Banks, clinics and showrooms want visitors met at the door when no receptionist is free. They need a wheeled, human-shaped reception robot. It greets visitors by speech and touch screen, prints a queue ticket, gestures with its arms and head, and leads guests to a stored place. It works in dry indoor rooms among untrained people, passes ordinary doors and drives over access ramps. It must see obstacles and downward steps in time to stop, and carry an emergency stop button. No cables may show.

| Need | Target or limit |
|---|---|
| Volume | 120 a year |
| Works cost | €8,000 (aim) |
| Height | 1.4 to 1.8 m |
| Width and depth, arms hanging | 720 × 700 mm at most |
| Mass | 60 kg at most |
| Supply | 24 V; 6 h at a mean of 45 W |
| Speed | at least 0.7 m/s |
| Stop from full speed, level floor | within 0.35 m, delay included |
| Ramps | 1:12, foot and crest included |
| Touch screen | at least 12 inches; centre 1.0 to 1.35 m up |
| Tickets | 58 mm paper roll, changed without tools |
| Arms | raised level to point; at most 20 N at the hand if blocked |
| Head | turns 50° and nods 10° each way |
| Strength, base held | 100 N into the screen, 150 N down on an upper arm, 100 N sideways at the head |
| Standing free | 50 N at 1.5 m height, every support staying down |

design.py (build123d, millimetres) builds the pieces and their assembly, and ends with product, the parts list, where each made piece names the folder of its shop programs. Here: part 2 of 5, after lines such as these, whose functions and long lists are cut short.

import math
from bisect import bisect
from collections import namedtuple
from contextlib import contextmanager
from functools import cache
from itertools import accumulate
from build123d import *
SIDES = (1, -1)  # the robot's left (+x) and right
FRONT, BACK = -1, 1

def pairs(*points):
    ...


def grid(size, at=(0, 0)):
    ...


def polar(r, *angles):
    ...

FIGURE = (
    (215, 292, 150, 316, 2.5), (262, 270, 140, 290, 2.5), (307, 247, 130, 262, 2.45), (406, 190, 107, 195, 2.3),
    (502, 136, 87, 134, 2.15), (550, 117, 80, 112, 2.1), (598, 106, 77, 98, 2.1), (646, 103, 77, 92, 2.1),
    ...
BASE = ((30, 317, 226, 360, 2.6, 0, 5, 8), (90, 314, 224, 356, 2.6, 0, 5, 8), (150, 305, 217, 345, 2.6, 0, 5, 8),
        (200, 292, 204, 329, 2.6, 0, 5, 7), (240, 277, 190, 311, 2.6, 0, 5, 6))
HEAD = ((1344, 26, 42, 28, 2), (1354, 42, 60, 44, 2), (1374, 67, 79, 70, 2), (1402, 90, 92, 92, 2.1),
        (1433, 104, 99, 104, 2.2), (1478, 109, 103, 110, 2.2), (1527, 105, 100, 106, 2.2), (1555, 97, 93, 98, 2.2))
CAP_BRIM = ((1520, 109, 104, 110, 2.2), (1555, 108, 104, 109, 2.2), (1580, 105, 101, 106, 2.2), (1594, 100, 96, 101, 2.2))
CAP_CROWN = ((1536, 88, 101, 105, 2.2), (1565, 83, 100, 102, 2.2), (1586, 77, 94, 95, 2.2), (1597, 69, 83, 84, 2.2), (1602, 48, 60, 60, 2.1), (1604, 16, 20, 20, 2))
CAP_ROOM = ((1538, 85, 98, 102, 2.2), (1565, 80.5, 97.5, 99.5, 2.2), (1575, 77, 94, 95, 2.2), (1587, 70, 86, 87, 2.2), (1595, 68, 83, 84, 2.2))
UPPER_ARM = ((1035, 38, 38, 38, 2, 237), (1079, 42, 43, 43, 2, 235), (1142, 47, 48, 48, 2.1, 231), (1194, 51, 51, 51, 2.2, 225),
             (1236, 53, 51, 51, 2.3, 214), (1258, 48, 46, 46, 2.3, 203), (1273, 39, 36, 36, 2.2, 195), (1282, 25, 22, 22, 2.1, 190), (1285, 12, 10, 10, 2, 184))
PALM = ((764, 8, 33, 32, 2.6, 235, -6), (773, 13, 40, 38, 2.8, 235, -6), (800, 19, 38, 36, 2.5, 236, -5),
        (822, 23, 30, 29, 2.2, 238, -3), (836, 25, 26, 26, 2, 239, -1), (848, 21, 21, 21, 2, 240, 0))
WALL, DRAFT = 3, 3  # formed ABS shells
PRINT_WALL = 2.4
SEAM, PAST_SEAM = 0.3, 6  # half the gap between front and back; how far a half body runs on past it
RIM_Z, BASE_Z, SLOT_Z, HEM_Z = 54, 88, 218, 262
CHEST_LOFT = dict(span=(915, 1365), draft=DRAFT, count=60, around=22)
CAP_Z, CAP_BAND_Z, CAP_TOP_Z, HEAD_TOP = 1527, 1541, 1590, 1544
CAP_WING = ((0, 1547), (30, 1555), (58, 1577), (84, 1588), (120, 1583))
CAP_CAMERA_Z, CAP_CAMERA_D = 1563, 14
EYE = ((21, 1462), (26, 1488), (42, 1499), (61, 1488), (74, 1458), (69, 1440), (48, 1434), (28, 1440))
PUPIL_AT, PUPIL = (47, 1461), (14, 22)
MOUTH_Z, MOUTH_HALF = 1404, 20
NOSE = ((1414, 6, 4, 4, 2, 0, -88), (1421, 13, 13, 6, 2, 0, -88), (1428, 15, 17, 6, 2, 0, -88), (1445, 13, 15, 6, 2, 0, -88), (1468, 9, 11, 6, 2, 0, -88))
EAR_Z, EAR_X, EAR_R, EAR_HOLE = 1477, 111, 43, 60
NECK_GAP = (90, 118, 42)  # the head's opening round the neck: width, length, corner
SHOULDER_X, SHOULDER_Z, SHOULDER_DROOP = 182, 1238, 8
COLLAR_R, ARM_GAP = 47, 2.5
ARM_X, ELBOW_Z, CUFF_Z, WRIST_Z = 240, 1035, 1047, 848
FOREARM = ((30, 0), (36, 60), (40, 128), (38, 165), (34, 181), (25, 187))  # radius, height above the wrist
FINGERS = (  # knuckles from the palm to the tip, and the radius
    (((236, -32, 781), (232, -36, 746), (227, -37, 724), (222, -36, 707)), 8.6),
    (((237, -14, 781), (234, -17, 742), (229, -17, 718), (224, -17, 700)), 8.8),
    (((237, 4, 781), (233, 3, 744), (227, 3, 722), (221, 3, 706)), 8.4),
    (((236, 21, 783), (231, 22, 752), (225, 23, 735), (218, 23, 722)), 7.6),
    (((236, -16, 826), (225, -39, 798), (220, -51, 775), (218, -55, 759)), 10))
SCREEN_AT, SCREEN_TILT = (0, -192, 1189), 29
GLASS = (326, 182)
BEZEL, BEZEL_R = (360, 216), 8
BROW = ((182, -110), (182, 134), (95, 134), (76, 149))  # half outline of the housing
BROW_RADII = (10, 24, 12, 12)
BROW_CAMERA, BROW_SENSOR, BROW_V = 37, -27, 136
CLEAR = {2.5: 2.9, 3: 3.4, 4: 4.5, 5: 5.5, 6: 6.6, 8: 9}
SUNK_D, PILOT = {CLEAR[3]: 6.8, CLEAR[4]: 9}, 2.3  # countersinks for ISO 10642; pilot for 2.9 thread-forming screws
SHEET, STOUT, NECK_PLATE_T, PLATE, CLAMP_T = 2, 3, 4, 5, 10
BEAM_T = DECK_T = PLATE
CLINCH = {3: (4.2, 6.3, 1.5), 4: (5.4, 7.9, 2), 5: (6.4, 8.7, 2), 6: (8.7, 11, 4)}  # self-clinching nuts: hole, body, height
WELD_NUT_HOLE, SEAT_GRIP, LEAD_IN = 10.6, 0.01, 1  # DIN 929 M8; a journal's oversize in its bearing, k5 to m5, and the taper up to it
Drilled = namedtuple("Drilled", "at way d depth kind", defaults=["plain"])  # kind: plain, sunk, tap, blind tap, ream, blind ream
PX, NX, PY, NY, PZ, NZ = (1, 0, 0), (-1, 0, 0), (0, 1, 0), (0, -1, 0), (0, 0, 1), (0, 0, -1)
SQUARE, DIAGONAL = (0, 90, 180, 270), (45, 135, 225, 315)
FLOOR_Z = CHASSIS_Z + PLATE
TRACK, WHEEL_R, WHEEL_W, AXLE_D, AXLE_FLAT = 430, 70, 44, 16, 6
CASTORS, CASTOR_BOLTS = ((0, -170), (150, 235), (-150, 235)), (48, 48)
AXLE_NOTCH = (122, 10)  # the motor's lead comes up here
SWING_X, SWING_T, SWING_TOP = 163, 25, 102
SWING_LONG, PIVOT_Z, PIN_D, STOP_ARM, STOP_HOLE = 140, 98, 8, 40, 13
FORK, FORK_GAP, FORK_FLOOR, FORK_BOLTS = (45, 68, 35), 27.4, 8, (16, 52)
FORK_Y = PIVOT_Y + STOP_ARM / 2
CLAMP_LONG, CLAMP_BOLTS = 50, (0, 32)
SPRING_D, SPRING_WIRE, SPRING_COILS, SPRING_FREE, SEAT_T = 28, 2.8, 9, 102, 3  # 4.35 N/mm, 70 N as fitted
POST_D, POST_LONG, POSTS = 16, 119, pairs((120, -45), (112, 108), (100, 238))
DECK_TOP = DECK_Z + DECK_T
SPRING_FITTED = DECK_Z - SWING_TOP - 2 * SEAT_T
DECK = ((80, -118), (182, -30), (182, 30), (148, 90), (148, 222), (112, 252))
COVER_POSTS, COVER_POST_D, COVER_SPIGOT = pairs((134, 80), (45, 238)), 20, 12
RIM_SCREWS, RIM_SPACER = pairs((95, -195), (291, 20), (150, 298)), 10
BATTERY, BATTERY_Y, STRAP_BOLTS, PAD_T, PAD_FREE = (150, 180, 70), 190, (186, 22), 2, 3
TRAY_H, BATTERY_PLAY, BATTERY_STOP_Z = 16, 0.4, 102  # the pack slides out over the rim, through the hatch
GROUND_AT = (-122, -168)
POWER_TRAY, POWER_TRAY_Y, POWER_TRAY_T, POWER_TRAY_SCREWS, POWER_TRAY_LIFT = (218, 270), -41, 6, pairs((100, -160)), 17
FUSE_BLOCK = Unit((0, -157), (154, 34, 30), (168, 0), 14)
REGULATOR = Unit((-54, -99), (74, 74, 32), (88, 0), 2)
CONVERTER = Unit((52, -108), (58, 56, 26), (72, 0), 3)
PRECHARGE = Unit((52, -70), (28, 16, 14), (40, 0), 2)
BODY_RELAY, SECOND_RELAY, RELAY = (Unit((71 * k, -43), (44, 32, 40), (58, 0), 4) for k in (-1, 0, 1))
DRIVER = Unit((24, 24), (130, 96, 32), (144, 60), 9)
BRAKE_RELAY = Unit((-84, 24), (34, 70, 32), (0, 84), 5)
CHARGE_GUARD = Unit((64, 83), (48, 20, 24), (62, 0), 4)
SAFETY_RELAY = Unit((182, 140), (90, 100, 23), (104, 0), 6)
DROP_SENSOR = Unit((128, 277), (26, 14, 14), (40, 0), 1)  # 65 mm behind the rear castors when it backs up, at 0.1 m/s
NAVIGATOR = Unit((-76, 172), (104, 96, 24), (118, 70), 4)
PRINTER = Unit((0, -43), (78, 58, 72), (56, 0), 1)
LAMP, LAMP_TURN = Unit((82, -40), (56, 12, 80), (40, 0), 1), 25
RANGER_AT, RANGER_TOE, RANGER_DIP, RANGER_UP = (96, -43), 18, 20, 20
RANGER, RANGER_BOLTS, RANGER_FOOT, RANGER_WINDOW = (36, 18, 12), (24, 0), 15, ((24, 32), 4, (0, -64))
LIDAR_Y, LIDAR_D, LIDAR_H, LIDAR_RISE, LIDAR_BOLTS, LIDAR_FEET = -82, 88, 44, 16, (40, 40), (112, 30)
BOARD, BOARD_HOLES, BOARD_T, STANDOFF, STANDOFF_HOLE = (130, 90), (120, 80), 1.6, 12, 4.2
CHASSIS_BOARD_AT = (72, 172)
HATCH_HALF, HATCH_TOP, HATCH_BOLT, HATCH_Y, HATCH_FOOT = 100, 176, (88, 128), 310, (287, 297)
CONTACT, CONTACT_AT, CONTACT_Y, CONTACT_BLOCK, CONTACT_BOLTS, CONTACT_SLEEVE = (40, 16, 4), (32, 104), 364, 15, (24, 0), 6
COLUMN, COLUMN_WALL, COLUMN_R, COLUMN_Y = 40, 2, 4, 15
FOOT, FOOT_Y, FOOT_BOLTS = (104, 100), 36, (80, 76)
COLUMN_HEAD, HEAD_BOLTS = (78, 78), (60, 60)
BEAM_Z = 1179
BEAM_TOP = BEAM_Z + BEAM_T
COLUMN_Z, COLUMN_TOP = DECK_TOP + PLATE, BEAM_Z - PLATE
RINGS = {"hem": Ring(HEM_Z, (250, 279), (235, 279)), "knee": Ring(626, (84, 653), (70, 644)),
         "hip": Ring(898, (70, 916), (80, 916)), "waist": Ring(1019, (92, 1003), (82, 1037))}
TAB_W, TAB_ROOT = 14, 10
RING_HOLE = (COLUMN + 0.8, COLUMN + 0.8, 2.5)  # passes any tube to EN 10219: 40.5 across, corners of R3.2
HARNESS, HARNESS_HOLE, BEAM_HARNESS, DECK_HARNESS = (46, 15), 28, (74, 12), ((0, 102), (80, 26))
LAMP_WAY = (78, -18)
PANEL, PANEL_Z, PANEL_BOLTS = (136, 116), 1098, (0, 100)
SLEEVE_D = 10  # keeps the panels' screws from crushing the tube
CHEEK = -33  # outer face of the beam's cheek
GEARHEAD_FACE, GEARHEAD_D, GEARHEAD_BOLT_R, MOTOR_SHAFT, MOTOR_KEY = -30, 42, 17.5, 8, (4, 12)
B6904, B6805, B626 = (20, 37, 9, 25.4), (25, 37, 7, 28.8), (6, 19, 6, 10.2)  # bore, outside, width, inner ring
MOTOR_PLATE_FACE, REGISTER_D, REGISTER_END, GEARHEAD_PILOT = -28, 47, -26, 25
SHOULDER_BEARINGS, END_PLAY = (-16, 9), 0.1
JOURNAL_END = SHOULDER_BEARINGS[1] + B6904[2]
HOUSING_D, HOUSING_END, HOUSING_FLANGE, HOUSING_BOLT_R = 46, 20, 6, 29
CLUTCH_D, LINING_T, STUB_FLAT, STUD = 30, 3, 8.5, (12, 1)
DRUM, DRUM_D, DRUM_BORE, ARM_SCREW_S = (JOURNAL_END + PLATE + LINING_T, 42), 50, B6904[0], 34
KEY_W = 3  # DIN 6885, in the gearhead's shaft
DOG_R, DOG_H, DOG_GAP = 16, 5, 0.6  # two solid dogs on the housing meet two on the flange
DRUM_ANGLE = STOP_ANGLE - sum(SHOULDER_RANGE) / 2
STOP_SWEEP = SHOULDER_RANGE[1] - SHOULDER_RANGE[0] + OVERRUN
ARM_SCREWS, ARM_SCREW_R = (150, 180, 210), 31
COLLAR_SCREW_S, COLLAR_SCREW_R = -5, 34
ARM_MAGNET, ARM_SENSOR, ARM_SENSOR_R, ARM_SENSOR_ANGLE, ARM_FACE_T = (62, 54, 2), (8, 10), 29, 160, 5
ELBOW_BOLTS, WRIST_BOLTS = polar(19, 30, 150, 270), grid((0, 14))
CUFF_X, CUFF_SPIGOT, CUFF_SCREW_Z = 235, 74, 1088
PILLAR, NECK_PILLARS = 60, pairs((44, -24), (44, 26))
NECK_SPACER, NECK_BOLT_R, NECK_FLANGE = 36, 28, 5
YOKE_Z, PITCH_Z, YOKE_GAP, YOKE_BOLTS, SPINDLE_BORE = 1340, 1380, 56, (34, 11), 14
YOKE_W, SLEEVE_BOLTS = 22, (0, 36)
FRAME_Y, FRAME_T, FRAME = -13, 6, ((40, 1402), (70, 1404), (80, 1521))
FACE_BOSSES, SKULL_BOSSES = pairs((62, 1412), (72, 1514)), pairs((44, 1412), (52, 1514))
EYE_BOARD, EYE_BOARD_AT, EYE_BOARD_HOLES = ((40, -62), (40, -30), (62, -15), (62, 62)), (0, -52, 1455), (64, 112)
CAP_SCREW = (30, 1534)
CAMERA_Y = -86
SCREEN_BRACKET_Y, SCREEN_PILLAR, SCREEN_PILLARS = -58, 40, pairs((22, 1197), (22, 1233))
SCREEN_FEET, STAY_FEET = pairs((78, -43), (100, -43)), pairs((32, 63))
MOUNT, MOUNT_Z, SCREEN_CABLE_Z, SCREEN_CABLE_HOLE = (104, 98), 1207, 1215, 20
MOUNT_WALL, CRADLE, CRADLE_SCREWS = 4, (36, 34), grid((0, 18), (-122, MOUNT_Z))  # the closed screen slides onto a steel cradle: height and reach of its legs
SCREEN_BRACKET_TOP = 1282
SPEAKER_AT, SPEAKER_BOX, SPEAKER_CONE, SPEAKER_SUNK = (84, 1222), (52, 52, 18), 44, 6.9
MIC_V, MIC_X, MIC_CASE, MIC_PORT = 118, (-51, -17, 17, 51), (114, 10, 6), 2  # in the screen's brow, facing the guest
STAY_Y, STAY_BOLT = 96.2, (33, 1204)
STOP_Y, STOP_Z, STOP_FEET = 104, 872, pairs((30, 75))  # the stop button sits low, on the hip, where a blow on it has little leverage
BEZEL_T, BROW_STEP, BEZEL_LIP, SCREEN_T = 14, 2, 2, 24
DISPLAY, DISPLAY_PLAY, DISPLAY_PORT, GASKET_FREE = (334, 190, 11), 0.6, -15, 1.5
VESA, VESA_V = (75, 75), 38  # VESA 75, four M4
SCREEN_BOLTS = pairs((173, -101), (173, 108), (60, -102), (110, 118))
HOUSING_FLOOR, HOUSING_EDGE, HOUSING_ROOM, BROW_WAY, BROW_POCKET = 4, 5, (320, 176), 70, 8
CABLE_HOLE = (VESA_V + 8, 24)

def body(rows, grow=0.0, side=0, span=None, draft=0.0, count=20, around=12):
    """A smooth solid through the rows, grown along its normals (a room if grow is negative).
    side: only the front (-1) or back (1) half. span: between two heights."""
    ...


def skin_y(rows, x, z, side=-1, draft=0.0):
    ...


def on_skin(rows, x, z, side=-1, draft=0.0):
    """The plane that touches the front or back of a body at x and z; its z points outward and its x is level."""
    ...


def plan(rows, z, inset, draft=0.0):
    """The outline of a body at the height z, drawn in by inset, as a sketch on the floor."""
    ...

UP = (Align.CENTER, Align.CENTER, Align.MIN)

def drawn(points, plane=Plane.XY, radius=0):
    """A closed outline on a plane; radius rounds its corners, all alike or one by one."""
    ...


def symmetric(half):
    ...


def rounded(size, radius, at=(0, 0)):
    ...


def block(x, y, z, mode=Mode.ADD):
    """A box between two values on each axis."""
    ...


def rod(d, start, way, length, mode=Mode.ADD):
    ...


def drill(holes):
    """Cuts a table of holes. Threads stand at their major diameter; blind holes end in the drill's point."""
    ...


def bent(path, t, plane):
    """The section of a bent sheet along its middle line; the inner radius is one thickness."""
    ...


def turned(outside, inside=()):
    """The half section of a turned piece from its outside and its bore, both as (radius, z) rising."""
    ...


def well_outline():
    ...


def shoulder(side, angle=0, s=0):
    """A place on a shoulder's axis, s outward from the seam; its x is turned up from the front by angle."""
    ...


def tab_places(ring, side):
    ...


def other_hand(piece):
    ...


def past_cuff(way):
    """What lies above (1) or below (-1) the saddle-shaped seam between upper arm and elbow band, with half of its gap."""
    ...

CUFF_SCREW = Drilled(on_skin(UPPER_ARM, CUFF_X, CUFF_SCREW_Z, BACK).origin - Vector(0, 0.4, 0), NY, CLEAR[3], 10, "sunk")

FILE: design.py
@cache
def make_left_upper_arm():
    axis = shoulder(1)
    screws = [shoulder(1, DRUM_ANGLE + a, ARM_SCREW_S) for a in ARM_SCREWS]
    with BuildPart() as room:
        add(body(UPPER_ARM, -PRINT_WALL, span=(CUFF_SCREW_Z + 10, 1276), count=20, around=8))
        split(bisect_by=axis.offset(ARM_GAP + ARM_FACE_T))
        rod(DRUM_D + 9, axis.origin, axis.z_dir, DRUM[1] + 3, Mode.SUBTRACT)
        for screw in screws:
            rod(13, screw.origin, screw.x_dir, 80, Mode.SUBTRACT)
    with BuildPart() as arm:
        add(body(UPPER_ARM, count=30, around=8))
        split(bisect_by=axis.offset(ARM_GAP))
        add(past_cuff(-1), mode=Mode.SUBTRACT)
        add(room.part, mode=Mode.SUBTRACT)
        revolve(drawn([(0, 0), (DRUM_D / 2 + 1.5, 0), (DRUM_D / 2 + 1.5, DRUM[0] - 2), (DRUM_D / 2 + 0.15, DRUM[0]), (DRUM_D / 2 + 0.15, DRUM[1]),
                       (CLUTCH_D / 2 + 2, DRUM[1]), (CLUTCH_D / 2 + 2, DRUM[1] + 5), (0, DRUM[1] + 5)], Plane.XZ).moved(axis.location), Axis(axis.origin, axis.z_dir), mode=Mode.SUBTRACT)
        rod(ARM_MAGNET[0] + 0.3, axis.origin, axis.z_dir, ARM_GAP + ARM_MAGNET[2], Mode.SUBTRACT)
        for screw in screws:  # from behind
            rod(CLEAR[4], screw.origin, screw.x_dir, 70, Mode.SUBTRACT)
            rod(8, screw.from_local_coords((ARM_SCREW_R, 0, 0)), screw.x_dir, 50, Mode.SUBTRACT)
        rod(CUFF_SPIGOT + 0.3, (CUFF_X, 0, CUFF_Z + 60), NZ, 80, Mode.SUBTRACT)
        drill([CUFF_SCREW])
    return arm.part


def make_right_upper_arm():
    return other_hand(make_left_upper_arm())


@cache
def make_left_elbow_band():
    with BuildPart() as band:
        add(body(UPPER_ARM, span=(CUFF_Z, 1090), count=6, around=8))
        fillet(band.edges().sort_by(Axis.Z)[0], 4)
        add(past_cuff(1), mode=Mode.SUBTRACT)
        rod(CUFF_SPIGOT, (CUFF_X, 0, CUFF_Z + 10), PZ, CUFF_SCREW_Z - CUFF_Z - 2)
        chamfer(band.edges().sort_by(Axis.Z)[-1], 1)
        rod(53, (ARM_X, 0, ELBOW_Z), PZ, CUFF_Z - ELBOW_Z + 1)
        rod(CUFF_SPIGOT - 14, (CUFF_X, 0, CUFF_Z + 4), PZ, 60, Mode.SUBTRACT)
        rod(46, (ARM_X, 0, ELBOW_Z + 4), PZ, 20, Mode.SUBTRACT)
        for x, y in ELBOW_BOLTS:
            rod(CLEAR[3], (ARM_X + x, y, ELBOW_Z), PZ, 5, Mode.SUBTRACT)
        rod(4, (CUFF_X, 0, CUFF_SCREW_Z), PY, 50, Mode.SUBTRACT)
    return band.part


def make_right_elbow_band():
    return other_hand(make_left_elbow_band())


def make_forearm():
    top = FOREARM[-1][1]
    with BuildPart() as forearm:
        with BuildSketch(Plane.XZ):
            with BuildLine():
                outside = Spline(*FOREARM)
                inside = Spline((FOREARM[0][0] - 2, 4), *((r - PRINT_WALL, z) for r, z in FOREARM[1:3]), (36.6, 155))
                Polyline(outside @ 1, (14, top), (14, top - 10), inside @ 1)
                Polyline(outside @ 0, (0, 0), (0, 4), inside @ 0)
            make_face()
        revolve(axis=Axis.Z)
        for x, y in ELBOW_BOLTS:
            rod(PILOT, (x, y, top), NZ, 20, Mode.SUBTRACT)
        for x, y in WRIST_BOLTS:
            rod(CLEAR[3], (x, y, 0), PZ, 5, Mode.SUBTRACT)
    return forearm.part


def finger(knuckles, r):
    """Rows of a finger from its round tip up into the palm, with a crease at each knuckle."""
    x, y, z = knuckles[-1]
    tip = r - 1.5
    rings = [(z - tip * math.cos(a), tip * math.sin(a), x, y) for a in map(math.radians, (20, 45, 70))]
    for k, (low, high) in enumerate(zip(knuckles[::-1], knuckles[-2::-1])):
        for share, crease in ((0.18, 0), (0.82, 0), (1, 0.9)):
            x, y, z = (a + (b - a) * share for a, b in zip(low, high))
            rings.append((z, tip + 0.5 * (k + share) - crease, x, y))
    return tuple((z, radius, radius, radius, 2, x, y) for z, radius, x, y in rings)


@cache
def make_left_hand():
    with BuildPart() as hand:
        add(body(PALM, count=14, around=10))
        for knuckles, r in FINGERS:
            add(body(finger(knuckles, r), count=30, around=4))
        for x, y in WRIST_BOLTS:
            rod(PILOT, (ARM_X + x, y, WRIST_Z), NZ, 12, Mode.SUBTRACT)
    return hand.part


def make_right_hand():
    return other_hand(make_left_hand())


# ---------------------------------------------------------------- head

def head_body(grow=0.0):
    return body(HEAD, grow, count=22, around=12)


def eye_outline(side, grow=0.0):
    with BuildSketch(Plane.XZ) as outline:
        with BuildLine():
            x0, z0 = PUPIL_AT
            Spline(*((side * (x + grow * (x - x0) / math.dist((x, z), PUPIL_AT)), z + grow * (z - z0) / math.dist((x, z), PUPIL_AT)) for x, z in EYE), periodic=True)
        make_face()
    return outline.sketch


def mouth_outline(grow=0.0):
    with BuildSketch(Plane.XZ) as outline:
        with BuildLine():
            lips = [ThreePointArc((-MOUTH_HALF - grow, MOUTH_Z + corner), (0, MOUTH_Z + middle), (MOUTH_HALF + grow, MOUTH_Z + corner))
                    for corner, middle in ((grow, grow - 2.5), (-2 - grow, -10 - grow))]
            for end in (0, 1):
                Line(lips[0] @ end, lips[1] @ end)
        make_face()
    return outline.sketch


def face_layer(outline, low, high):
    with BuildPart() as layer:
        extrude(outline.moved(Pos(0, -30, 0)), 100, NY)
        add(head_body(high), mode=Mode.INTERSECT)
        add(head_body(low), mode=Mode.SUBTRACT)
    return layer.part


@cache
def skull():
    """Both head shells in one, with the seats of the ears and the opening for the neck."""
    with BuildPart() as room:
        add(head_body(-PRINT_WALL))
        rod(2 * EAR_R - 2, (3 - EAR_X, 0, EAR_Z), PX, 2 * EAR_X - 6)
    with BuildPart() as shell:
        add(head_body())
        rod(2 * EAR_R + 4, (-EAR_X, 0, EAR_Z), PX, 2 * EAR_X)
        split(bisect_by=Plane.XY.offset(HEAD_TOP), keep=Keep.BOTTOM)
        with BuildSketch(Plane.XY.offset(YOKE_Z)):
            RectangleRounded(*NECK_GAP)
        extrude(amount=40, mode=Mode.SUBTRACT)
        add(room.part, mode=Mode.SUBTRACT)
        rod(EAR_HOLE, (-EAR_X, 0, EAR_Z), PX, 2 * EAR_X, Mode.SUBTRACT)
    return shell.part


def head_bosses(points, d, y, way):
    with BuildPart() as bosses:
        for x, z in points:
            rod(d, (x, y, z), way, 130)
        add(head_body(-1), mode=Mode.INTERSECT)
    return bosses.part


EYE_BOARD_BOSSES = grid(EYE_BOARD_HOLES, (0, EYE_BOARD_AT[2]))
CAP_SEATS = [on_skin(CAP_BRIM, x, z, BACK) for x, z in pairs(CAP_SCREW)]


def make_face_shell():
    with BuildPart() as face:
        add(skull())
        split(bisect_by=Plane.XZ.offset(SEAM / 2))
        add(body(NOSE, count=12, around=6) - head_body(-1))
        add(head_bosses(FACE_BOSSES, 9, FRAME_Y, NY))
        add(head_bosses(EYE_BOARD_BOSSES, 7.5, EYE_BOARD_AT[1] - BOARD_T, NY))
        for outline in (eye_outline(1), eye_outline(-1), mouth_outline()):
            extrude(outline.moved(Pos(0, -60, 0)), 60, NY, mode=Mode.SUBTRACT)
        for x, z in FACE_BOSSES:
            rod(PILOT, (x, FRAME_Y, z), NY, 11, Mode.SUBTRACT)
        for x, z in EYE_BOARD_BOSSES:
            rod(PILOT, (x, EYE_BOARD_AT[1], z), NY, 12, Mode.SUBTRACT)
    return face.part


def make_rear_head_shell():
    seat = FRAME_Y + FRAME_T
    with BuildPart() as rear:
        add(skull())
        split(bisect_by=Plane.XZ.offset(-SEAM / 2), keep=Keep.BOTTOM)
        add(head_bosses(SKULL_BOSSES, 12, seat, PY))
        for x, z in SKULL_BOSSES:
            rod(CLEAR[3], (x, seat, z), PY, 5, Mode.SUBTRACT)
            rod(8, (x, seat + 4, z), PY, 130, Mode.SUBTRACT)
        for p in CAP_SEATS:
            rod(9, p.offset(-6.3).origin, -p.z_dir, 8)
            rod(PILOT, p.origin, -p.z_dir, 16, Mode.SUBTRACT)
    return rear.part


def pupil_seat(side):
    return on_skin(HEAD, side * PUPIL_AT[0], PUPIL_AT[1]).offset(-2)


@cache
def make_left_eye_lens():
    with BuildPart() as lens:
        add(face_layer(eye_outline(1, -0.25), -3.2, 0.3))
        add(face_layer(eye_outline(1, 2.5), -4.2, -PRINT_WALL - 0.15))
        with BuildSketch(pupil_seat(1)):
            Ellipse(PUPIL[0] + 0.15, PUPIL[1] + 0.15)
        extrude(amount=6, mode=Mode.SUBTRACT)
    return lens.part


def make_right_eye_lens():
    return other_hand(make_left_eye_lens())


def make_pupil():
    with BuildPart() as pupil:
        with BuildSketch():
            Ellipse(*PUPIL)
        extrude(amount=4)
        with Locations(Location((0, 0, 3.6 - 110), (90, 0, 0))):
            Sphere(110, mode=Mode.INTERSECT)
    return pupil.part


def make_mouth_lens():
    with BuildPart() as lens:
        add(face_layer(mouth_outline(-0.25), -3.2, -0.3))
        add(face_layer(mouth_outline(2.5), -4.2, -PRINT_WALL - 0.15))
    return lens.part


def make_ear_disc():
    """Its groove is caught between the face and the rear shell."""
    neck = EAR_HOLE / 2 - 0.2
    with BuildPart() as ear:
        revolve(drawn([(neck - 3, -5.6), (neck + 3, -5.6), (neck + 3, -3.2), (neck, -3.2), (neck, 0.1), (EAR_R, 0.1), (EAR_R - 4, 9), (22, 15), (0, 15), (0, 12), (18, 12), (neck - 3, 4)],
                      Plane.XZ, (0, 0, 0, 0, 0, 0, 7, 30, 0, 0, 0, 0)), Axis.Z)
    return ear.part


def cap_brim(inset, bottom):
    """The turned-up brim, which dips toward the middle."""
    with BuildPart() as brim:
        add(body(CAP_BRIM, -inset, span=(bottom, CAP_BRIM[-1][0]), count=8))
        with BuildSketch(Plane.XZ):
            with BuildLine():
                edge = Spline(*((x, z - 1.3 * inset) for x, z in sorted(symmetric(CAP_WING))))
                Polyline(edge @ 0, (-120, 1620), (120, 1620), edge @ 1)
            make_face()
        extrude(amount=130, both=True, mode=Mode.SUBTRACT)
    return brim.part


def make_cap():
    with BuildPart() as wings:
        add(cap_brim(PRINT_WALL, HEAD_TOP - 2))
        extrude(drawn(symmetric(((130, -110), (10, 0), (130, 110))), Plane.XY.offset(CAP_Z)), 100, mode=Mode.SUBTRACT)
    with BuildPart() as cap:
        add(cap_brim(0, CAP_Z + 2))
        add(body(CAP_BRIM, 1.2, span=(CAP_Z, CAP_BAND_Z), count=3))
        add(body(CAP_CROWN, count=24))
        split(bisect_by=Plane.XY.offset(CAP_TOP_Z), keep=Keep.BOTTOM)
        add(body(HEAD, 0.4, span=(1510, HEAD_TOP + 0.3), count=6), mode=Mode.SUBTRACT)
        add(body(CAP_ROOM, count=16), mode=Mode.SUBTRACT)
        add(wings.part, mode=Mode.SUBTRACT)
        rod(22, (0, CAMERA_Y, CAP_CAMERA_Z), NY, 12)
        rod(CAP_CAMERA_D + 0.4, (0, CAMERA_Y, CAP_CAMERA_Z), NY, 30, Mode.SUBTRACT)
        for p in CAP_SEATS:
            rod(CLEAR[3], p.origin, -p.z_dir, 8, Mode.SUBTRACT)
            rod(6.5, p.origin, p.z_dir, 4, Mode.SUBTRACT)
    return cap.part


def make_cap_top():
    with BuildPart() as top:  # printed and painted apart, and glued on along the crown's edge
        add(body(CAP_CROWN, count=24))
        split(bisect_by=Plane.XY.offset(CAP_TOP_Z + 0.6))
        extrude(top.faces().filter_by(GeomType.PLANE).sort_by(Axis.Z)[0], 0.6, NZ)
        with BuildSketch(Plane.XY.offset(CAP_TOP_Z)):
            Ellipse(60, 74)
        extrude(amount=6, mode=Mode.SUBTRACT)
    return top.part


def make_neck_sleeve():
    """Turns with the spindle; its web is screwed to the spindle's flange."""
    with BuildPart() as sleeve:
        revolve(drawn([(43.6, -5), (46, -5), (44.5, 0), (38.5, 8), (36, 17), (33.6, 17), (36, 7), (36, 2.4), (0, 2.4), (0, 0), (41.5, 0)], Plane.XZ, (0, 0, 8, 14, 0, 0, 0, 0, 0, 0, 0)), Axis.Z)
        block([side * (YOKE_GAP / 2 + STOUT + 0.5) for side in SIDES], (-YOKE_W / 2 - 0.4, YOKE_W / 2 + 0.4), (-1, 4), Mode.SUBTRACT)
        for x, y in grid(SLEEVE_BOLTS):
            rod(CLEAR[3], (x, y, 0), PZ, 4, Mode.SUBTRACT)
    return sleeve.part


# ---------------------------------------------------------------- screen

SCREEN = Plane(SCREEN_AT, PX, (0, -math.cos(math.radians(SCREEN_TILT)), math.sin(math.radians(SCREEN_TILT))))
BROW_UNITS = ((BROW_CAMERA, 41), (BROW_SENSOR, 9))  # middle and width of each window
MIC_PORTS = [(x, MIC_V) for x in MIC_X]


def screen_outline(z):
    return drawn(symmetric(BROW), Plane.XY.offset(z), BROW_RADII + BROW_RADII[::-1])


def glass_outline():
    return rounded(GLASS, 3.5)


def display_outline(play=0.0):
    return rounded((DISPLAY[0] + play, DISPLAY[1] + play), 4)


def brow_window(x, width):
    return rounded((width, 8), 3.2, (x, BROW_V))


def brow_pocket(x, width):
    return rounded((width + 11.4, 14.4), 3.5, (x, BROW_V))


def microphone_pocket():
    return rounded((MIC_CASE[0] + 3, MIC_CASE[1] + 1.6), 3.5, (0, MIC_V))


def housing_room():
    x, v = (size / 2 for size in HOUSING_ROOM)
    return drawn(symmetric(((x, -v), (x, v), (BROW_WAY, v), (BROW_WAY, BROW_V + 2))), Plane.XY.offset(HOUSING_FLOOR - SCREEN_T), 10)


def make_screen_bezel():
    with BuildPart() as bezel:
        extrude(screen_outline(-BEZEL_T), BEZEL_T - BROW_STEP)
        extrude(rounded(BEZEL, BEZEL_R), -BROW_STEP)
        with BuildSketch():
            add([glass_outline(), *(brow_window(*unit) for unit in BROW_UNITS)])
            with Locations(*MIC_PORTS):
                Circle(MIC_PORT / 2)
        extrude(amount=-BEZEL_T, mode=Mode.SUBTRACT)
        with BuildSketch(Plane.XY.offset(-BEZEL_LIP)):
            add(display_outline(DISPLAY_PLAY))
        extrude(amount=-BEZEL_T, mode=Mode.SUBTRACT)
        with BuildSketch(Plane.XY.offset(-BEZEL_T)):
            add([microphone_pocket(), *(brow_pocket(*unit) for unit in BROW_UNITS)])
            with Locations(*SCREEN_BOLTS):
                Circle(2)
        extrude(amount=BROW_POCKET, mode=Mode.SUBTRACT)
    return bezel.part


def make_screen_housing():
    with BuildPart() as housing:
        extrude(screen_outline(-SCREEN_T), SCREEN_T - BEZEL_T)
        fillet(housing.edges().group_by(Axis.Z)[0], HOUSING_EDGE)
        extrude(housing_room(), SCREEN_T, mode=Mode.SUBTRACT)
        with BuildSketch():
            with Locations(*SCREEN_BOLTS):
                Circle(CLEAR[3] / 2)
            with Locations(*grid(VESA, (0, VESA_V))):
                Circle(CLEAR[4] / 2)
            with Locations((0, CABLE_HOLE[0])):
                Circle(CABLE_HOLE[1] / 2)
        extrude(amount=-SCREEN_T, mode=Mode.SUBTRACT)
    return housing.part


def make_screen_gasket():
    with BuildPart() as gasket:
        with BuildSketch():
            add(display_outline())
            add(glass_outline(), mode=Mode.SUBTRACT)
        extrude(amount=GASKET_FREE)  # squeezed by a third
    return gasket.part


def make_microphone_gasket():
    """Seals each microphone to its port, and is all that the array touches"""
    with BuildPart() as gasket:
        with BuildSketch():
            RectangleRounded(*MIC_CASE[:2], 3)
            circles([(x, 0) for x in MIC_X], 2 * MIC_PORT)
        extrude(amount=GASKET_FREE)
    return gasket.part


def make_speaker_gasket():
    return tube(SPEAKER_BOX[0], SPEAKER_CONE, PAD_FREE)


def make_screen_mount():
    """The wedge between chest and screen"""
    back = SCREEN.offset(-SCREEN_T)
    with BuildPart() as mount:
        with BuildSketch(Plane.XZ.offset(70)):
            add(rounded(MOUNT, 14, (0, MOUNT_Z)))
            with Locations((0, MOUNT_Z)):
                for size in ((62, MOUNT[1] - 2 * MOUNT_WALL), (MOUNT[0] - 2 * MOUNT_WALL, CRADLE[0] + 3)):
                    RectangleRounded(*size, 1.5, mode=Mode.SUBTRACT)
        extrude(amount=130)
        split(bisect_by=back, keep=Keep.BOTTOM)
        add(body(FIGURE, 0.4, FRONT, **CHEST_LOFT), mode=Mode.SUBTRACT)
        for y, z in CRADLE_SCREWS:
            rod(CLEAR[4], (-MOUNT[0] / 2, y, z), PX, MOUNT[0], Mode.SUBTRACT)
        for x, v in grid(VESA, (0, VESA_V)):
            rod(5, back.from_local_coords((x, v, 0)), -back.z_dir, 10, Mode.SUBTRACT)
    return mount.part


# ---------------------------------------------------------------- chassis

def taps(points, z, d, depth):
    return [Drilled((*p, z), NZ, d, depth, "tap") for p in points]


def clinch_holes(points, z, d):
    return [Drilled((*p, z), NZ, CLINCH[d][0], z) for p in points]


def circles(points, d):
    with Locations(*points):
        Circle(d / 2, mode=Mode.SUBTRACT)


def bolts(unit, side=1):
    return grid(unit.bolts, (side * unit.at[0], unit.at[1]))


CASTOR_SCREWS = [p for at in CASTORS for p in grid(CASTOR_BOLTS, at)]
FORK_SCREWS = pairs(*grid(FORK_BOLTS, (SWING_X, FORK_Y)))
STRAP_SCREWS = grid(STRAP_BOLTS, (0, BATTERY_Y))
HATCH_FEET = pairs(*((HATCH_BOLT[0], y) for y in HATCH_FOOT))
POWER_UNITS = (("Fuse block", FUSE_BLOCK), ("Regulator", REGULATOR), ("Converter", CONVERTER), ("Precharge resistor", PRECHARGE), ("Motor relay", RELAY),
               ("Motor relay", SECOND_RELAY), ("Motor relay", BODY_RELAY), ("Wheel driver", DRIVER), ("Brake relay", BRAKE_RELAY), ("Charge guard", CHARGE_GUARD))
POWER_UNIT_SCREWS, UNIT_SCREWS = [p for _, unit in POWER_UNITS for p in bolts(unit)], bolts(SAFETY_RELAY) + pairs(*bolts(DROP_SENSOR))
CHASSIS_HOLES = (clinch_holes(CASTOR_SCREWS, PLATE, 6) + taps(RIM_SCREWS + STRAP_SCREWS + POWER_TRAY_SCREWS, PLATE, 5, PLATE)
                 + taps(UNIT_SCREWS + HATCH_FEET + [GROUND_AT], PLATE, 4, PLATE))
POWER_TRAY_HOLES = taps(POWER_UNIT_SCREWS, POWER_TRAY_T, 4, POWER_TRAY_T)


def make_chassis_plate():
    inner, middle, outer, half = SWING_X - 17, TRACK / 2 - 27, TRACK / 2 + 30, WHEEL_R + 7
    well = ((inner, -52), (middle, -52), (middle, -half), (outer, -half), (outer, half), (middle, half), (middle, 30), (inner, 30),
            (inner, AXLE_NOTCH[1]), AXLE_NOTCH, (AXLE_NOTCH[0], -AXLE_NOTCH[1]), (inner, -AXLE_NOTCH[1]))
    with BuildPart() as plate:
        with BuildSketch():
            add(plan(BASE, BASE_Z, 8))
            for side in SIDES:
                add(drawn([(side * x, y) for x, y in well], radius=5), mode=Mode.SUBTRACT)
            with Locations((0, BATTERY_Y)):
                RectangleRounded(100, 130, 20, mode=Mode.SUBTRACT)
            for at in pairs(SAFETY_RELAY.at):
                add(rounded((76, 86), 15, at), mode=Mode.SUBTRACT)
            add(rounded((130, 110), 20, (0, DRIVER.at[1] - 4)), mode=Mode.SUBTRACT)  # lets the air reach the power tray
            circles(pairs(DROP_SENSOR.at), 12)
            circles(POSTS, CLEAR[6])
            circles(FORK_SCREWS, CLEAR[5])
        extrude(amount=PLATE)
        drill(CHASSIS_HOLES)
    return plate.part


def make_power_tray():
    with BuildPart() as tray:
        with BuildSketch():
            add(rounded(POWER_TRAY, 6, (0, POWER_TRAY_Y)))
            circles(POWER_TRAY_SCREWS, CLEAR[6])
            circles(grid(CASTOR_BOLTS, CASTORS[0])[::2], 16)  # they drop over the castor's rear nuts
        extrude(amount=POWER_TRAY_T)
        drill(POWER_TRAY_HOLES)
    return tray.part

FOOT_SCREWS, LIDAR_SCREWS = grid(FOOT_BOLTS, (0, FOOT_Y)), grid(LIDAR_FEET, (0, LIDAR_Y))
CHASSIS_BOARD_SCREWS = grid(BOARD_HOLES, CHASSIS_BOARD_AT)
DECK_HOLES = (taps(pairs((SWING_X, 0)), DECK_T, 5, DECK_T) + taps(LIDAR_SCREWS + bolts(NAVIGATOR), DECK_T, 4, DECK_T)
              + [Drilled((*p, DECK_T), NZ, STANDOFF_HOLE, DECK_T) for p in CHASSIS_BOARD_SCREWS])


def make_deck():
    with BuildPart() as deck:
        with BuildSketch():
            add(drawn(symmetric(DECK), radius=12))
            with Locations(DECK_HARNESS[0]):
                RectangleRounded(*DECK_HARNESS[1], 6, mode=Mode.SUBTRACT)
            with Locations(NAVIGATOR.at, CHASSIS_BOARD_AT):
                RectangleRounded(84, 66, 12, mode=Mode.SUBTRACT)
            circles([(0, LIDAR_Y)], HARNESS_HOLE)
            circles(COVER_POSTS, CLEAR[5])
            circles(FOOT_SCREWS, WELD_NUT_HOLE)
            circles(pairs((116, 2)), 50)
            circles(POSTS, CLEAR[6])
        extrude(amount=DECK_T)
        drill(DECK_HOLES)
    return deck.part


def chamfered(steps, size=0.5):
    """A turned outside from steps (radius, from, to), with a chamfer at each end."""
    points = [p for r, low, high in steps for p in ((r, low), (r, high))]
    (r0, z0), (r1, z1) = points[0], points[-1]
    return [(r0 - size, z0), (r0, z0 + abs(size)), *points[1:-1], (r1, z1 - abs(size)), (r1 - size, z1)]


def bored(steps):
    return chamfered(steps, -0.5)


def turned_piece(outside, inside=(), holes=()):
    with BuildPart() as piece:
        revolve(turned(outside, inside), Axis.Z)
        if holes:
            drill(holes)
    return piece.part


POST = chamfered([(POST_D / 2, 0, POST_LONG)])
POST_HOLES = [Drilled((0, 0, z), way, 6, 15, "blind tap") for z, way in ((POST_LONG, NZ), (0, PZ))]


def make_deck_post():
    return turned_piece(POST, holes=POST_HOLES)


COVER_POST_LONG = HEM_Z - DECK_TOP
COVER_POST = chamfered([(COVER_POST_D / 2, 0, COVER_POST_LONG - WALL), (COVER_SPIGOT / 2, COVER_POST_LONG - WALL, COVER_POST_LONG)])
COVER_POST_HOLES = [Drilled((0, 0, z), way, 5, 13, "blind tap") for z, way in ((COVER_POST_LONG, NZ), (0, PZ))]


def make_cover_post():
    """The hem plate is screwed down on its spigot, metal to metal; the base cover lies on its shoulder."""
    return turned_piece(COVER_POST, holes=COVER_POST_HOLES)


FORK_HOLES = ([Drilled((*p, 0), PZ, 5, FORK_FLOOR, "tap") for p in grid(FORK_BOLTS)]
              + [Drilled((FORK[0] / 2, side * STOP_ARM / 2, PIVOT_Z - FLOOR_Z), NX, PIN_D, FORK[0], "ream") for side in SIDES])


def make_pivot_fork():
    with BuildPart() as fork:
        Box(*FORK, align=UP)
        with Locations((0, 0, FORK_FLOOR)):
            Box(FORK_GAP, *FORK[1:], align=UP, mode=Mode.SUBTRACT)
        drill(FORK_HOLES)
    return fork.part


# The swing arm lies about the axle: x toward the front, y up
RISE, SOLE, SHELF = PIVOT_Z - WHEEL_R, 0.3 - AXLE_FLAT, SWING_TOP - WHEEL_R
SWING_OUTLINE = ((-24, SOLE), (24, SOLE), (52, RISE - 11), (SWING_LONG + 12, RISE - 11), (SWING_LONG + 12, RISE + 12), (50, RISE + 12), (30, SHELF), (-24, SHELF))
SWING_HOLES = ([Drilled((side * CLAMP_BOLTS[1] / 2, SOLE, 0), PY, 6, 14, "blind tap") for side in SIDES] + [Drilled((0, SHELF, 0), NY, 5, 12, "blind tap")]
               + [Drilled((SWING_LONG, RISE, SWING_T / 2), NZ, PIN_D + 2, SWING_T, "ream"), Drilled((SWING_LONG - STOP_ARM, RISE, SWING_T / 2), NZ, STOP_HOLE, SWING_T)])


def swing_outline():
    with BuildSketch() as outline:
        add(drawn(SWING_OUTLINE, radius=(2, 4, 10, 10, 10, 10, 10, 6)))
        with Locations((0, -AXLE_D / 2)):
            SlotCenterToCenter(AXLE_D, AXLE_D, 90, mode=Mode.SUBTRACT)
    return outline.sketch


def make_swing_arm():
    with BuildPart() as arm:
        extrude(swing_outline(), SWING_T / 2, both=True)
        drill(SWING_HOLES)
    return arm.part


CLAMP_HOLES = [Drilled((*p, CLAMP_T), NZ, CLEAR[6], CLAMP_T) for p in grid(CLAMP_BOLTS)]


def make_axle_clamp():
    """Bears on the axle's flat; its screws take 4.5 N m."""
    with BuildPart() as clamp:
        with BuildSketch():
            RectangleRounded(SWING_T, CLAMP_LONG, 5)
        extrude(amount=CLAMP_T)
        drill(CLAMP_HOLES)
    return clamp.part


CLAMP_SCREWS = pairs(*grid(CLAMP_BOLTS, (SWING_X, 0)))


def make_anti_roll_bar():
    """Screwed under both axle clamps: the wheels rise and fall together, and a leaning body stands on the whole track."""
    with BuildPart() as bar:
        with BuildSketch():
            RectangleRounded(2 * SWING_X + SWING_T, CLAMP_LONG, 5)
            circles(CLAMP_SCREWS, CLEAR[6])
        extrude(amount=PLATE)
    return bar.part


PIN_GROOVE = (3.8, FORK[0] + 0.2, FORK[0] + 1.1)  # for DIN 471 8 x 0.8
PIN = chamfered([(6, -2.5, 0), (PIN_D / 2 - 0.02, 0, FORK[0] + 3.5)])


def make_pivot_pin():
    floor, low, high = PIN_GROOVE
    with BuildPart() as pin:
        revolve(turned(PIN), Axis.Z)
        revolve(turned([(PIN_D, low), (PIN_D, high)], [(floor, low), (floor, high)]), Axis.Z, mode=Mode.SUBTRACT)
    return pin.part


SEAT_FLOOR, SEAT_H = 4, 18
SEAT = chamfered([(SPRING_D / 2 + 1, 0, SEAT_T), (SPRING_D / 2 - SPRING_WIRE - 0.6, SEAT_T, SEAT_H)], 1)
SEAT_BORE = [(CLEAR[5] / 2, 0), (CLEAR[5] / 2, SEAT_FLOOR), (5, SEAT_FLOOR), (5, SEAT_H)]


def make_spring_seat():
    return turned_piece(SEAT, SEAT_BORE)


def tube(outside, inside, long):
    with BuildPart() as piece:
        Cylinder(outside / 2, long, align=UP)
        Cylinder(inside / 2, long, align=UP, mode=Mode.SUBTRACT)
    return piece.part


def make_suspension_spring():
    return tube(SPRING_D, SPRING_D - 2 * SPRING_WIRE, SPRING_FITTED)


STRAP_W, STRAP_HALF, STRAP_H = STRAP_BOLTS[1] + 18, STRAP_BOLTS[0] / 2 + 10, TRAY_H + BATTERY[2] + PAD_T
BATTERY_STOP_H = HATCH_Y + SHEET - BATTERY_Y - BATTERY[1] / 2 - BATTERY_PLAY


def hat(half, high, foot):
    mid = SHEET / 2
    return bent([(-foot, mid), (-half, mid), (-half, high - mid), (half, high - mid), (half, mid), (foot, mid)], SHEET, Plane.XZ)


def make_battery_tray():
    lip, mid = BATTERY[1] / 2 + BATTERY_PLAY + SHEET / 2, TRAY_H - SHEET / 2
    with BuildPart() as tray:
        extrude(hat(62, TRAY_H, 76), BATTERY[1] / 2 - 8, both=True)
        extrude(bent([(-lip, TRAY_H + 14), (-lip, mid), (20 - lip, mid)], SHEET, Plane.YZ), 30, both=True)
        with BuildSketch():
            with Locations(*pairs((STRAP_HALF - 17, 0))):
                RectangleRounded(34, STRAP_W, 4)
            circles(grid(STRAP_BOLTS), CLEAR[6])
        extrude(amount=SHEET)
        extrude(rounded((84, 120), 15), TRAY_H, mode=Mode.SUBTRACT)
    return tray.part


def make_battery_stop():
    """Bars the pack's way out."""
    with BuildPart() as stop:
        extrude(hat(60, BATTERY_STOP_H, HATCH_BOLT[0] + 9), 10, both=True)
        with Locations(*pairs((HATCH_BOLT[0], 0))):
            Hole(CLEAR[5] / 2)
    return stop.part


def make_battery_strap():
    with BuildPart() as strap:
        extrude(hat(BATTERY[0] / 2 + 0.5 + SHEET / 2, STRAP_H, STRAP_HALF), STRAP_W / 2, both=True)
        with Locations(*grid(STRAP_BOLTS)):
            Hole(CLEAR[6] / 2)
    return strap.part


def make_battery_pad():
    with BuildPart() as pad:
        Box(BATTERY[0] - 20, STRAP_W - 4, PAD_FREE, align=UP)  # squeezed by a third
    return pad.part


def make_lidar_bracket():
    with BuildPart() as bracket:
        extrude(hat(LIDAR_FEET[0] / 2 - 15, LIDAR_RISE, LIDAR_FEET[0] / 2 + 8), LIDAR_BOLTS[1] / 2 + 8, both=True)
        for points, d in ((grid(LIDAR_FEET), CLEAR[5]), (grid(LIDAR_BOLTS), CLEAR[3]), ([(0, 0)], 20)):
            with Locations(*points):
                Hole(d / 2)
    return bracket.part


RANGER_FEET = [Plane((side * RANGER_AT[0], RANGER_AT[1], 0), polar(1, side * RANGER_TOE)[0], PZ) for side in SIDES]
RANGER_SCREWS = [tuple(foot.from_local_coords(p))[:2] for foot in RANGER_FEET for p in grid(RANGER_BOLTS, (0, RANGER_FOOT))]
RANGER_LEG = Plane((0, 0, SHEET / 2), PX, (0, *polar(1, 180 + RANGER_DIP)[0]))


def make_ranger_bracket():
    tip, hub = (RANGER_LEG.from_local_coords((0, up, 0)) for up in (RANGER_UP + RANGER[1] / 2, RANGER_UP))
    with BuildPart() as bracket:
        extrude(bent([(RANGER_FOOT + 7, SHEET / 2), (0, SHEET / 2), (tip.Y, tip.Z)], SHEET, Plane.YZ), RANGER[0] / 2, both=True)
        for x, _ in grid(RANGER_BOLTS):
            rod(CLEAR[3], (x, RANGER_FOOT, 0), PZ, SHEET, Mode.SUBTRACT)
            rod(CLEAR[3], hub + Vector(x, 0, 0) - RANGER_LEG.z_dir * SHEET, RANGER_LEG.z_dir, 2 * SHEET, Mode.SUBTRACT)
    return bracket.part


HATCH_BRACKET_HOLES = [Drilled((0, 0, z - FLOOR_Z), NY, CLINCH[4][0], SHEET) for z in (BATTERY_STOP_Z, HATCH_BOLT[1])]


def make_hatch_bracket():
    mid = SHEET / 2
    with BuildPart() as bracket:
        extrude(bent([(HATCH_FOOT[0] - HATCH_Y - 7, mid), (-mid, mid), (-mid, HATCH_BOLT[1] - FLOOR_Z + 9)], SHEET, Plane.YZ), 10, both=True)
        with Locations(*((0, y - HATCH_Y) for y in HATCH_FOOT)):
            Hole(CLEAR[4] / 2)
        drill(HATCH_BRACKET_HOLES)
    return bracket.part


CONTACT_HOLES = taps(grid(CONTACT_BOLTS), CONTACT[2], 3, CONTACT[2])


def make_dock_contact():
    with BuildPart() as contact:
        with BuildSketch():
            RectangleRounded(*CONTACT[:2], 3)
        extrude(amount=CONTACT[2])
        drill(CONTACT_HOLES)
    return contact.part


# ---------------------------------------------------------------- column and its brackets

COLUMN_LONG = COLUMN_TOP - COLUMN_Z
COLUMN_HOLES = [Drilled((0, -COLUMN / 2, z - COLUMN_Z), PY, SLEEVE_D + 0.2, COLUMN) for _, z in grid(PANEL_BOLTS, (0, PANEL_Z))]


def make_column():
    with BuildPart() as column:
        with BuildSketch():
            RectangleRounded(COLUMN, COLUMN, COLUMN_R)
            offset(amount=-COLUMN_WALL, mode=Mode.SUBTRACT)
        extrude(amount=COLUMN_LONG)
        drill(COLUMN_HOLES)
    return column.part


def make_column_foot():
    with BuildPart() as foot:
        with BuildSketch():
            RectangleRounded(*FOOT, 8)
            circles(grid(FOOT_BOLTS), CLEAR[8])
            circles([(0, COLUMN_Y - FOOT_Y)], 12)  # vents the welded tube
        extrude(amount=PLATE)
    return foot.part


COLUMN_HEAD_HOLES = taps(grid(HEAD_BOLTS), PLATE, 5, PLATE)


def make_column_head():
    with BuildPart() as head:
        with BuildSketch():
            RectangleRounded(*COLUMN_HEAD, 8)
            circles([(0, 0)], 12)
        extrude(amount=PLATE)
        drill(COLUMN_HEAD_HOLES)
    return head.part


def tab_faces(name):
    """The outer face of each of a ring's tabs: as far out as the curve of the shell lets its corners come."""
    faces = []
    for side in (FRONT, BACK):
        for p in tab_places(name, side):
            rise = p.origin.Z - RINGS[name].z - SHEET / 2
            corners = [p.from_local_coords((x, y * math.copysign(1, rise), 0)) for x in (-TAB_W / 2, TAB_W / 2) for y in (TAB_W / 2, 0, 1.5 * SHEET - abs(rise))]
            sag = max((c.Y - skin_y(FIGURE, c.X, c.Z, side, DRAFT)) * p.z_dir.Y for c in corners)
            faces.append(p.offset(-WALL - sag - 0.08))
    return faces


def screwed_tabs(name):
    """The knee's front tabs only back the shell."""
    return [face for face in tab_faces(name) if name != "knee" or face.z_dir.Y > 0]


def tab_holes(name):
    return [Drilled(face.origin - Vector(0, 0, RINGS[name].z), -face.z_dir, CLINCH[3][0], SHEET) for face in screwed_tabs(name)]


def ring_bracket(name, inset, openings):
    z = RINGS[name].z
    with BuildPart() as ring:
        with BuildSketch():
            add(plan(FIGURE, z, inset, DRAFT))
            add(openings, mode=Mode.SUBTRACT)
        extrude(amount=SHEET, dir=PZ)
        for face in tab_faces(name):
            hole = face.offset(-SHEET / 2).origin - Vector(0, 0, z)
            out, lean = Vector(face.z_dir.X, face.z_dir.Y).normalized(), math.asin(face.z_dir.Z)
            radial = Plane((hole.X, hole.Y, 0), out, out.cross(Vector(PZ)))
            corner = (hole.Z - SHEET / 2) * math.tan(lean)
            extrude(drawn([(corner - TAB_ROOT, -1), (corner + 50, -1), (corner + 50, SHEET), (corner - TAB_ROOT, SHEET)], radial), 300, both=True, mode=Mode.SUBTRACT)
            past = math.copysign(TAB_W / 2, hole.Z)
            tip = (-past * math.sin(lean), hole.Z + past * math.cos(lean))
            extrude(bent([(corner - TAB_ROOT - 6, SHEET / 2), (corner, SHEET / 2), tip], SHEET, radial), TAB_W / 2, both=True)
        drill(tab_holes(name))
    return ring.part


def ring_openings(lightened=()):
    with BuildSketch() as openings:
        with Locations((0, COLUMN_Y + (RING_HOLE[1] - COLUMN) / 2)):  # set against the tube's front face for welding
            RectangleRounded(*RING_HOLE)
        with Locations(*pairs(HARNESS)):
            Circle(HARNESS_HOLE / 2)
        for x, y, d in lightened:
            with Locations((x, y)):
                Circle(d / 2)
    return openings.sketch


HEM_HOLES = clinch_holes(RANGER_SCREWS, SHEET, 3)


def make_hem_plate():
    """Closes the skirt from below, and is the ceiling of the lidar slot."""
    with BuildSketch() as openings:
        add(well_outline())
        with Locations(*COVER_POSTS):
            Circle(CLEAR[6] / 2)
        add([foot * rounded(*RANGER_WINDOW) for foot in RANGER_FEET])
    with BuildPart() as plate:
        add(ring_bracket("hem", 6, openings.sketch))
        drill(HEM_HOLES)
    return plate.part


def make_knee_bracket():
    return ring_bracket("knee", 10, ring_openings())


LAMP_FEET = [Plane((side * LAMP.at[0], LAMP.at[1], 0), polar(1, side * LAMP_TURN)[0], PZ) for side in SIDES]
HIP_SCREWS = bolts(PRINTER) + [tuple(foot.from_local_coords(p))[:2] for foot in LAMP_FEET for p in grid(LAMP.bolts)]
HIP_HOLES = clinch_holes(STOP_FEET, SHEET, 4)


def make_hip_bracket():
    with BuildPart() as bracket:
        add(ring_bracket("hip", 10, ring_openings([*pairs((100, 10, 50)), (0, 72, 30), *((*p, CLEAR[4]) for p in HIP_SCREWS)])))
        drill(HIP_HOLES)
    return bracket.part


def make_waist_bracket():
    return ring_bracket("waist", 10, ring_openings([(0, -38, 30), *pairs((*LAMP_WAY, HARNESS_HOLE))]))


PANEL_HOLES = [Drilled((*p, SHEET), NZ, STANDOFF_HOLE, SHEET) for p in grid(BOARD_HOLES)] + clinch_holes(grid(PANEL_BOLTS), SHEET, 5)


def make_board_panel():
    with BuildPart() as panel:
        with BuildSketch():
            RectangleRounded(*PANEL, 6)
        extrude(amount=SHEET)
        drill(PANEL_HOLES)
    return panel.part


BEAM_SCREWS = grid(HEAD_BOLTS, (0, COLUMN_Y))
CHEEKS = [Plane(p.origin - Vector(0, 0, BEAM_Z), p.x_dir, p.z_dir) for p in (shoulder(side, s=CHEEK) for side in SIDES)]
BEAM_HOLES = (taps(NECK_PILLARS, BEAM_T, 5, BEAM_T) + taps(SCREEN_FEET + STAY_FEET, BEAM_T, 4, BEAM_T)
              + [Drilled(cheek.from_local_coords((*p, 0)), -cheek.z_dir, 4, BEAM_T, "tap") for cheek in CHEEKS for p in polar(HOUSING_BOLT_R, *SQUARE)])


def make_shoulder_beam():
    half, lean = HOUSING_BOLT_R + 7, math.radians(SHOULDER_DROOP)
    hub = CHEEKS[0].offset(-BEAM_T / 2).origin
    corner, tip = (hub.X - (hub.Z - BEAM_T / 2) * math.tan(lean), BEAM_T / 2), (hub.X + half * math.sin(lean), hub.Z + half * math.cos(lean))
    with BuildPart() as beam:
        extrude(bent([(-tip[0], tip[1]), (-corner[0], corner[1]), corner, tip], BEAM_T, Plane.XZ), half, both=True)
        extrude(drawn(symmetric(((108, -52), (126, -30), (126, 30), (46, 72))), radius=6), BEAM_T)
        for points, d in ((BEAM_SCREWS, CLEAR[5]), (pairs(BEAM_HARNESS), HARNESS_HOLE)):
            with Locations(*points):
                Hole(d / 2)
        with BuildSketch(*CHEEKS):
            RectangleRounded(GEARHEAD_D + 1, GEARHEAD_D + 1, 3)
        extrude(amount=-BEAM_T, mode=Mode.SUBTRACT)
        drill(BEAM_HOLES)
    return beam.part


SCREEN_BRACKET_HOLES = [Drilled((x, SCREEN_BRACKET_Y, z - BEAM_TOP), PY, CLEAR[5], STOUT) for x, z in SCREEN_PILLARS]


def make_screen_bracket():
    """A channel that carries the screen's pillars."""
    mid, top = STOUT / 2, SCREEN_BRACKET_TOP - BEAM_TOP
    web = SCREEN_BRACKET_Y + mid
    with BuildPart() as bracket:
        extrude(bent([(web + 22, mid), (web, mid), (web, top - mid), (web + 21, top - mid)], STOUT, Plane.YZ), 120, both=True)
        extrude(drawn(symmetric(((112, -1), (112, 70), (68, 82), (68, top + 1))), Plane.XZ, (0, 5, 5, 0, 0, 5, 5, 0)), 100, NY, mode=Mode.INTERSECT)
        for x, z in pairs(SPEAKER_AT):
            rod(48, (x, SCREEN_BRACKET_Y, z - BEAM_TOP), PY, STOUT, Mode.SUBTRACT)
        for point in SCREEN_FEET:
            rod(CLEAR[4], (*point, 0), PZ, STOUT, Mode.SUBTRACT)
        drill(SCREEN_BRACKET_HOLES)
    return bracket.part


CRADLE_Y, CRADLE_HALF = SCREEN_BRACKET_Y - SCREEN_PILLAR, MOUNT[0] / 2 - MOUNT_WALL - 0.1
CRADLE_HOLES = [Drilled((side * CRADLE_HALF, z - MOUNT_Z, CRADLE_Y - y), (-side, 0, 0), 4, STOUT, "tap") for side in SIDES for y, z in CRADLE_SCREWS]


def make_screen_cradle():
    mid, (high, reach) = STOUT / 2, CRADLE
    leg, middle = CRADLE_HALF - mid, (0, SCREEN_CABLE_Z - MOUNT_Z)
    with BuildPart() as cradle:
        extrude(bent([(-leg, reach), (-leg, mid), (leg, mid), (leg, reach)], STOUT, Plane.XZ), high / 2, both=True)
        extrude(rounded((60, 52), 5, middle), STOUT)
        for points, d in (([(x, z - MOUNT_Z) for x, z in SCREEN_PILLARS], CLEAR[5]), ([middle], SCREEN_CABLE_HOLE)):
            with Locations(*points):
                Hole(d / 2)
        drill(CRADLE_HOLES)
    return cradle.part


STAY_HOLES = [Drilled((x, STAY_Y, z - BEAM_TOP), NY, CLINCH[3][0], SHEET) for x, z in pairs(STAY_BOLT)]


def make_chest_stay():
    mid = SHEET / 2
    with BuildPart() as stay:
        extrude(bent([(STAY_FEET[0][1] - 8, mid), (STAY_Y - mid, mid), (STAY_Y - mid, STAY_BOLT[1] - BEAM_TOP + 8)], SHEET, Plane.YZ), STAY_BOLT[0] + 8, both=True)
        drill(STAY_HOLES)
        with Locations(*STAY_FEET):
            Hole(CLEAR[4] / 2)
    return stay.part


def make_stop_bracket():
    """Hangs under the hip bracket."""
    mid, drop = SHEET / 2, RINGS["hip"].z - STOP_Z
    with BuildPart() as bracket:
        extrude(bent([(STOP_FEET[0][1] - 12, mid), (STOP_Y - mid, mid), (STOP_Y - mid, drop + 25)], SHEET, Plane.YZ), STOP_FEET[0][0] + 8, both=True)
        rod(22.3, (0, STOP_Y, drop), NY, SHEET, Mode.SUBTRACT)  # IEC 60947 panel hole
        with Locations(*STOP_FEET):
            Hole(CLEAR[4] / 2)
    return bracket.part


# ---------------------------------------------------------------- shoulder drive

MOTOR_PLATE = chamfered([(HOUSING_BOLT_R + 5, CHEEK, MOTOR_PLATE_FACE), (REGISTER_D / 2 - 0.02, MOTOR_PLATE_FACE, REGISTER_END)])
MOTOR_PLATE_BORE = bored([(GEARHEAD_D / 2 + 0.2, CHEEK, GEARHEAD_FACE), (GEARHEAD_PILOT / 2, GEARHEAD_FACE, REGISTER_END)])
MOTOR_PLATE_HOLES = ([Drilled((*p, REGISTER_END), NZ, CLEAR[4], REGISTER_END - GEARHEAD_FACE, "sunk") for p in polar(GEARHEAD_BOLT_R, *DIAGONAL)]
                     + [Drilled((*p, CHEEK), PZ, CLEAR[4], MOTOR_PLATE_FACE - CHEEK) for p in polar(HOUSING_BOLT_R, *DIAGONAL)])


def make_motor_plate():
    return turned_piece(MOTOR_PLATE, MOTOR_PLATE_BORE, MOTOR_PLATE_HOLES)


def dog_gaps(middle):
    """The two sectors between a pair of stop dogs."""
    half = (180 + STOP_SWEEP) / 4
    with BuildSketch() as gap:
        with BuildLine():
            arcs = [CenterArc((0, 0), r, middle - half, 2 * half) for r in (DOG_R - 8, DRUM_D / 2 + 9)]
            for end in (0, 1):
                Line(arcs[0] @ end, arcs[1] @ end)
        make_face()
    return [Rot(Z=angle) * gap.sketch for angle in (0, 180)]


def dogged(outside, inside, holes, middle, z):
    with BuildPart() as piece:
        revolve(turned(outside, inside), Axis.Z)
        for gap in dog_gaps(middle):
            extrude(Pos(0, 0, z) * gap, DOG_H, PZ, mode=Mode.SUBTRACT)
        drill(holes)
    return piece.part


HOUSING_SEAT, SEAT_MOUTH, LIP = MOTOR_PLATE_FACE + HOUSING_FLANGE, REGISTER_END + 0.2, JOURNAL_END + END_PLAY
HOUSING = chamfered([(HOUSING_BOLT_R + 5, MOTOR_PLATE_FACE, HOUSING_SEAT), (HOUSING_D / 2, HOUSING_SEAT, HOUSING_END + DOG_H)])
HOUSING_BORE = bored([(REGISTER_D / 2, MOTOR_PLATE_FACE, SEAT_MOUTH), (B6904[1] / 2, SEAT_MOUTH + 0.5, LIP), (DOG_R, LIP, HOUSING_END + DOG_H)])  # 37 H7 for two 6904
HOUSING_BORE.insert(3, (B6904[1] / 2 + 0.5, SEAT_MOUTH))
HOUSING_HOLES = ([Drilled((*p, MOTOR_PLATE_FACE), PZ, CLEAR[4], HOUSING_FLANGE) for p in polar(HOUSING_BOLT_R, *DIAGONAL)]
                 + [Drilled((-HOUSING_D / 2, 0, COLLAR_SCREW_S), PX, 3, 5, "tap")])


def make_shoulder_housing():
    return dogged(HOUSING, HOUSING_BORE, HOUSING_HOLES, 90, HOUSING_END)


# Each bearing is pressed on from its own end, over a smaller step, against the collar in the middle
HUB_START, SHAFT_HUB_R, SHAFT_COLLAR_R, DRIVE_SLOT_END = GEARHEAD_FACE + 3, B6904[0] / 2 - 0.1, 12, GEARHEAD_FACE + MOTOR_KEY[1] + 0.2
CLUTCH_END = DRUM[1] + LINING_T + PLATE
STUB, STUD_END = (JOURNAL_END - 0.3, CLUTCH_END - 1.5), CLUTCH_END + 15
TIP_D, TIP_FLATS, SHAFT_END = 10, 8, STUD_END + 7  # an 8 mm spanner holds the shaft while the clutch nut is set
SHAFT = chamfered([(SHAFT_HUB_R, HUB_START, SHOULDER_BEARINGS[0] - LEAD_IN), ((B6904[0] + SEAT_GRIP) / 2, SHOULDER_BEARINGS[0], SHOULDER_BEARINGS[0] + B6904[2]),
                   (SHAFT_COLLAR_R, SHOULDER_BEARINGS[0] + B6904[2], SHOULDER_BEARINGS[1]), ((B6904[0] + SEAT_GRIP) / 2, SHOULDER_BEARINGS[1], STUB[0]),
                   (DRUM_BORE / 2 - 0.02, STUB[0] + LEAD_IN, STUB[1]), (STUD[0] / 2, STUB[1], STUD_END - LEAD_IN), (TIP_D / 2, STUD_END, SHAFT_END)], 0.8)
MOTOR_BORE = Drilled((0, 0, HUB_START), PZ, MOTOR_SHAFT + 0.1, 17, "blind ream")  # the gearhead's shaft floats in it, and drives by its key alone


def make_shoulder_shaft():
    with BuildPart() as shaft:
        revolve(turned(SHAFT), Axis.Z)
        block((STUB_FLAT, DRUM_BORE), (-DRUM_BORE, DRUM_BORE), STUB, Mode.SUBTRACT)  # drives both clutch plates
        for side in SIDES:
            block((side * TIP_FLATS / 2, side * TIP_D), (-TIP_D, TIP_D), (STUD_END + 0.5, SHAFT_END), Mode.SUBTRACT)
        with BuildSketch(Plane((MOTOR_SHAFT / 2 - 0.5, 0, HUB_START), PZ, PX)):  # takes the gearhead's key
            SlotCenterPoint((0, 0), (DRIVE_SLOT_END - HUB_START, 0), KEY_W)
        extrude(amount=SHAFT_HUB_R, mode=Mode.SUBTRACT)
        drill([MOTOR_BORE])
    return shaft.part


SHOULDER_RING = (B6904[1] - 0.1, 33, SHOULDER_BEARINGS[0] - REGISTER_END - END_PLAY)
NECK_RING = (B6805[1] - 0.1, 33, NECK_SPACER)
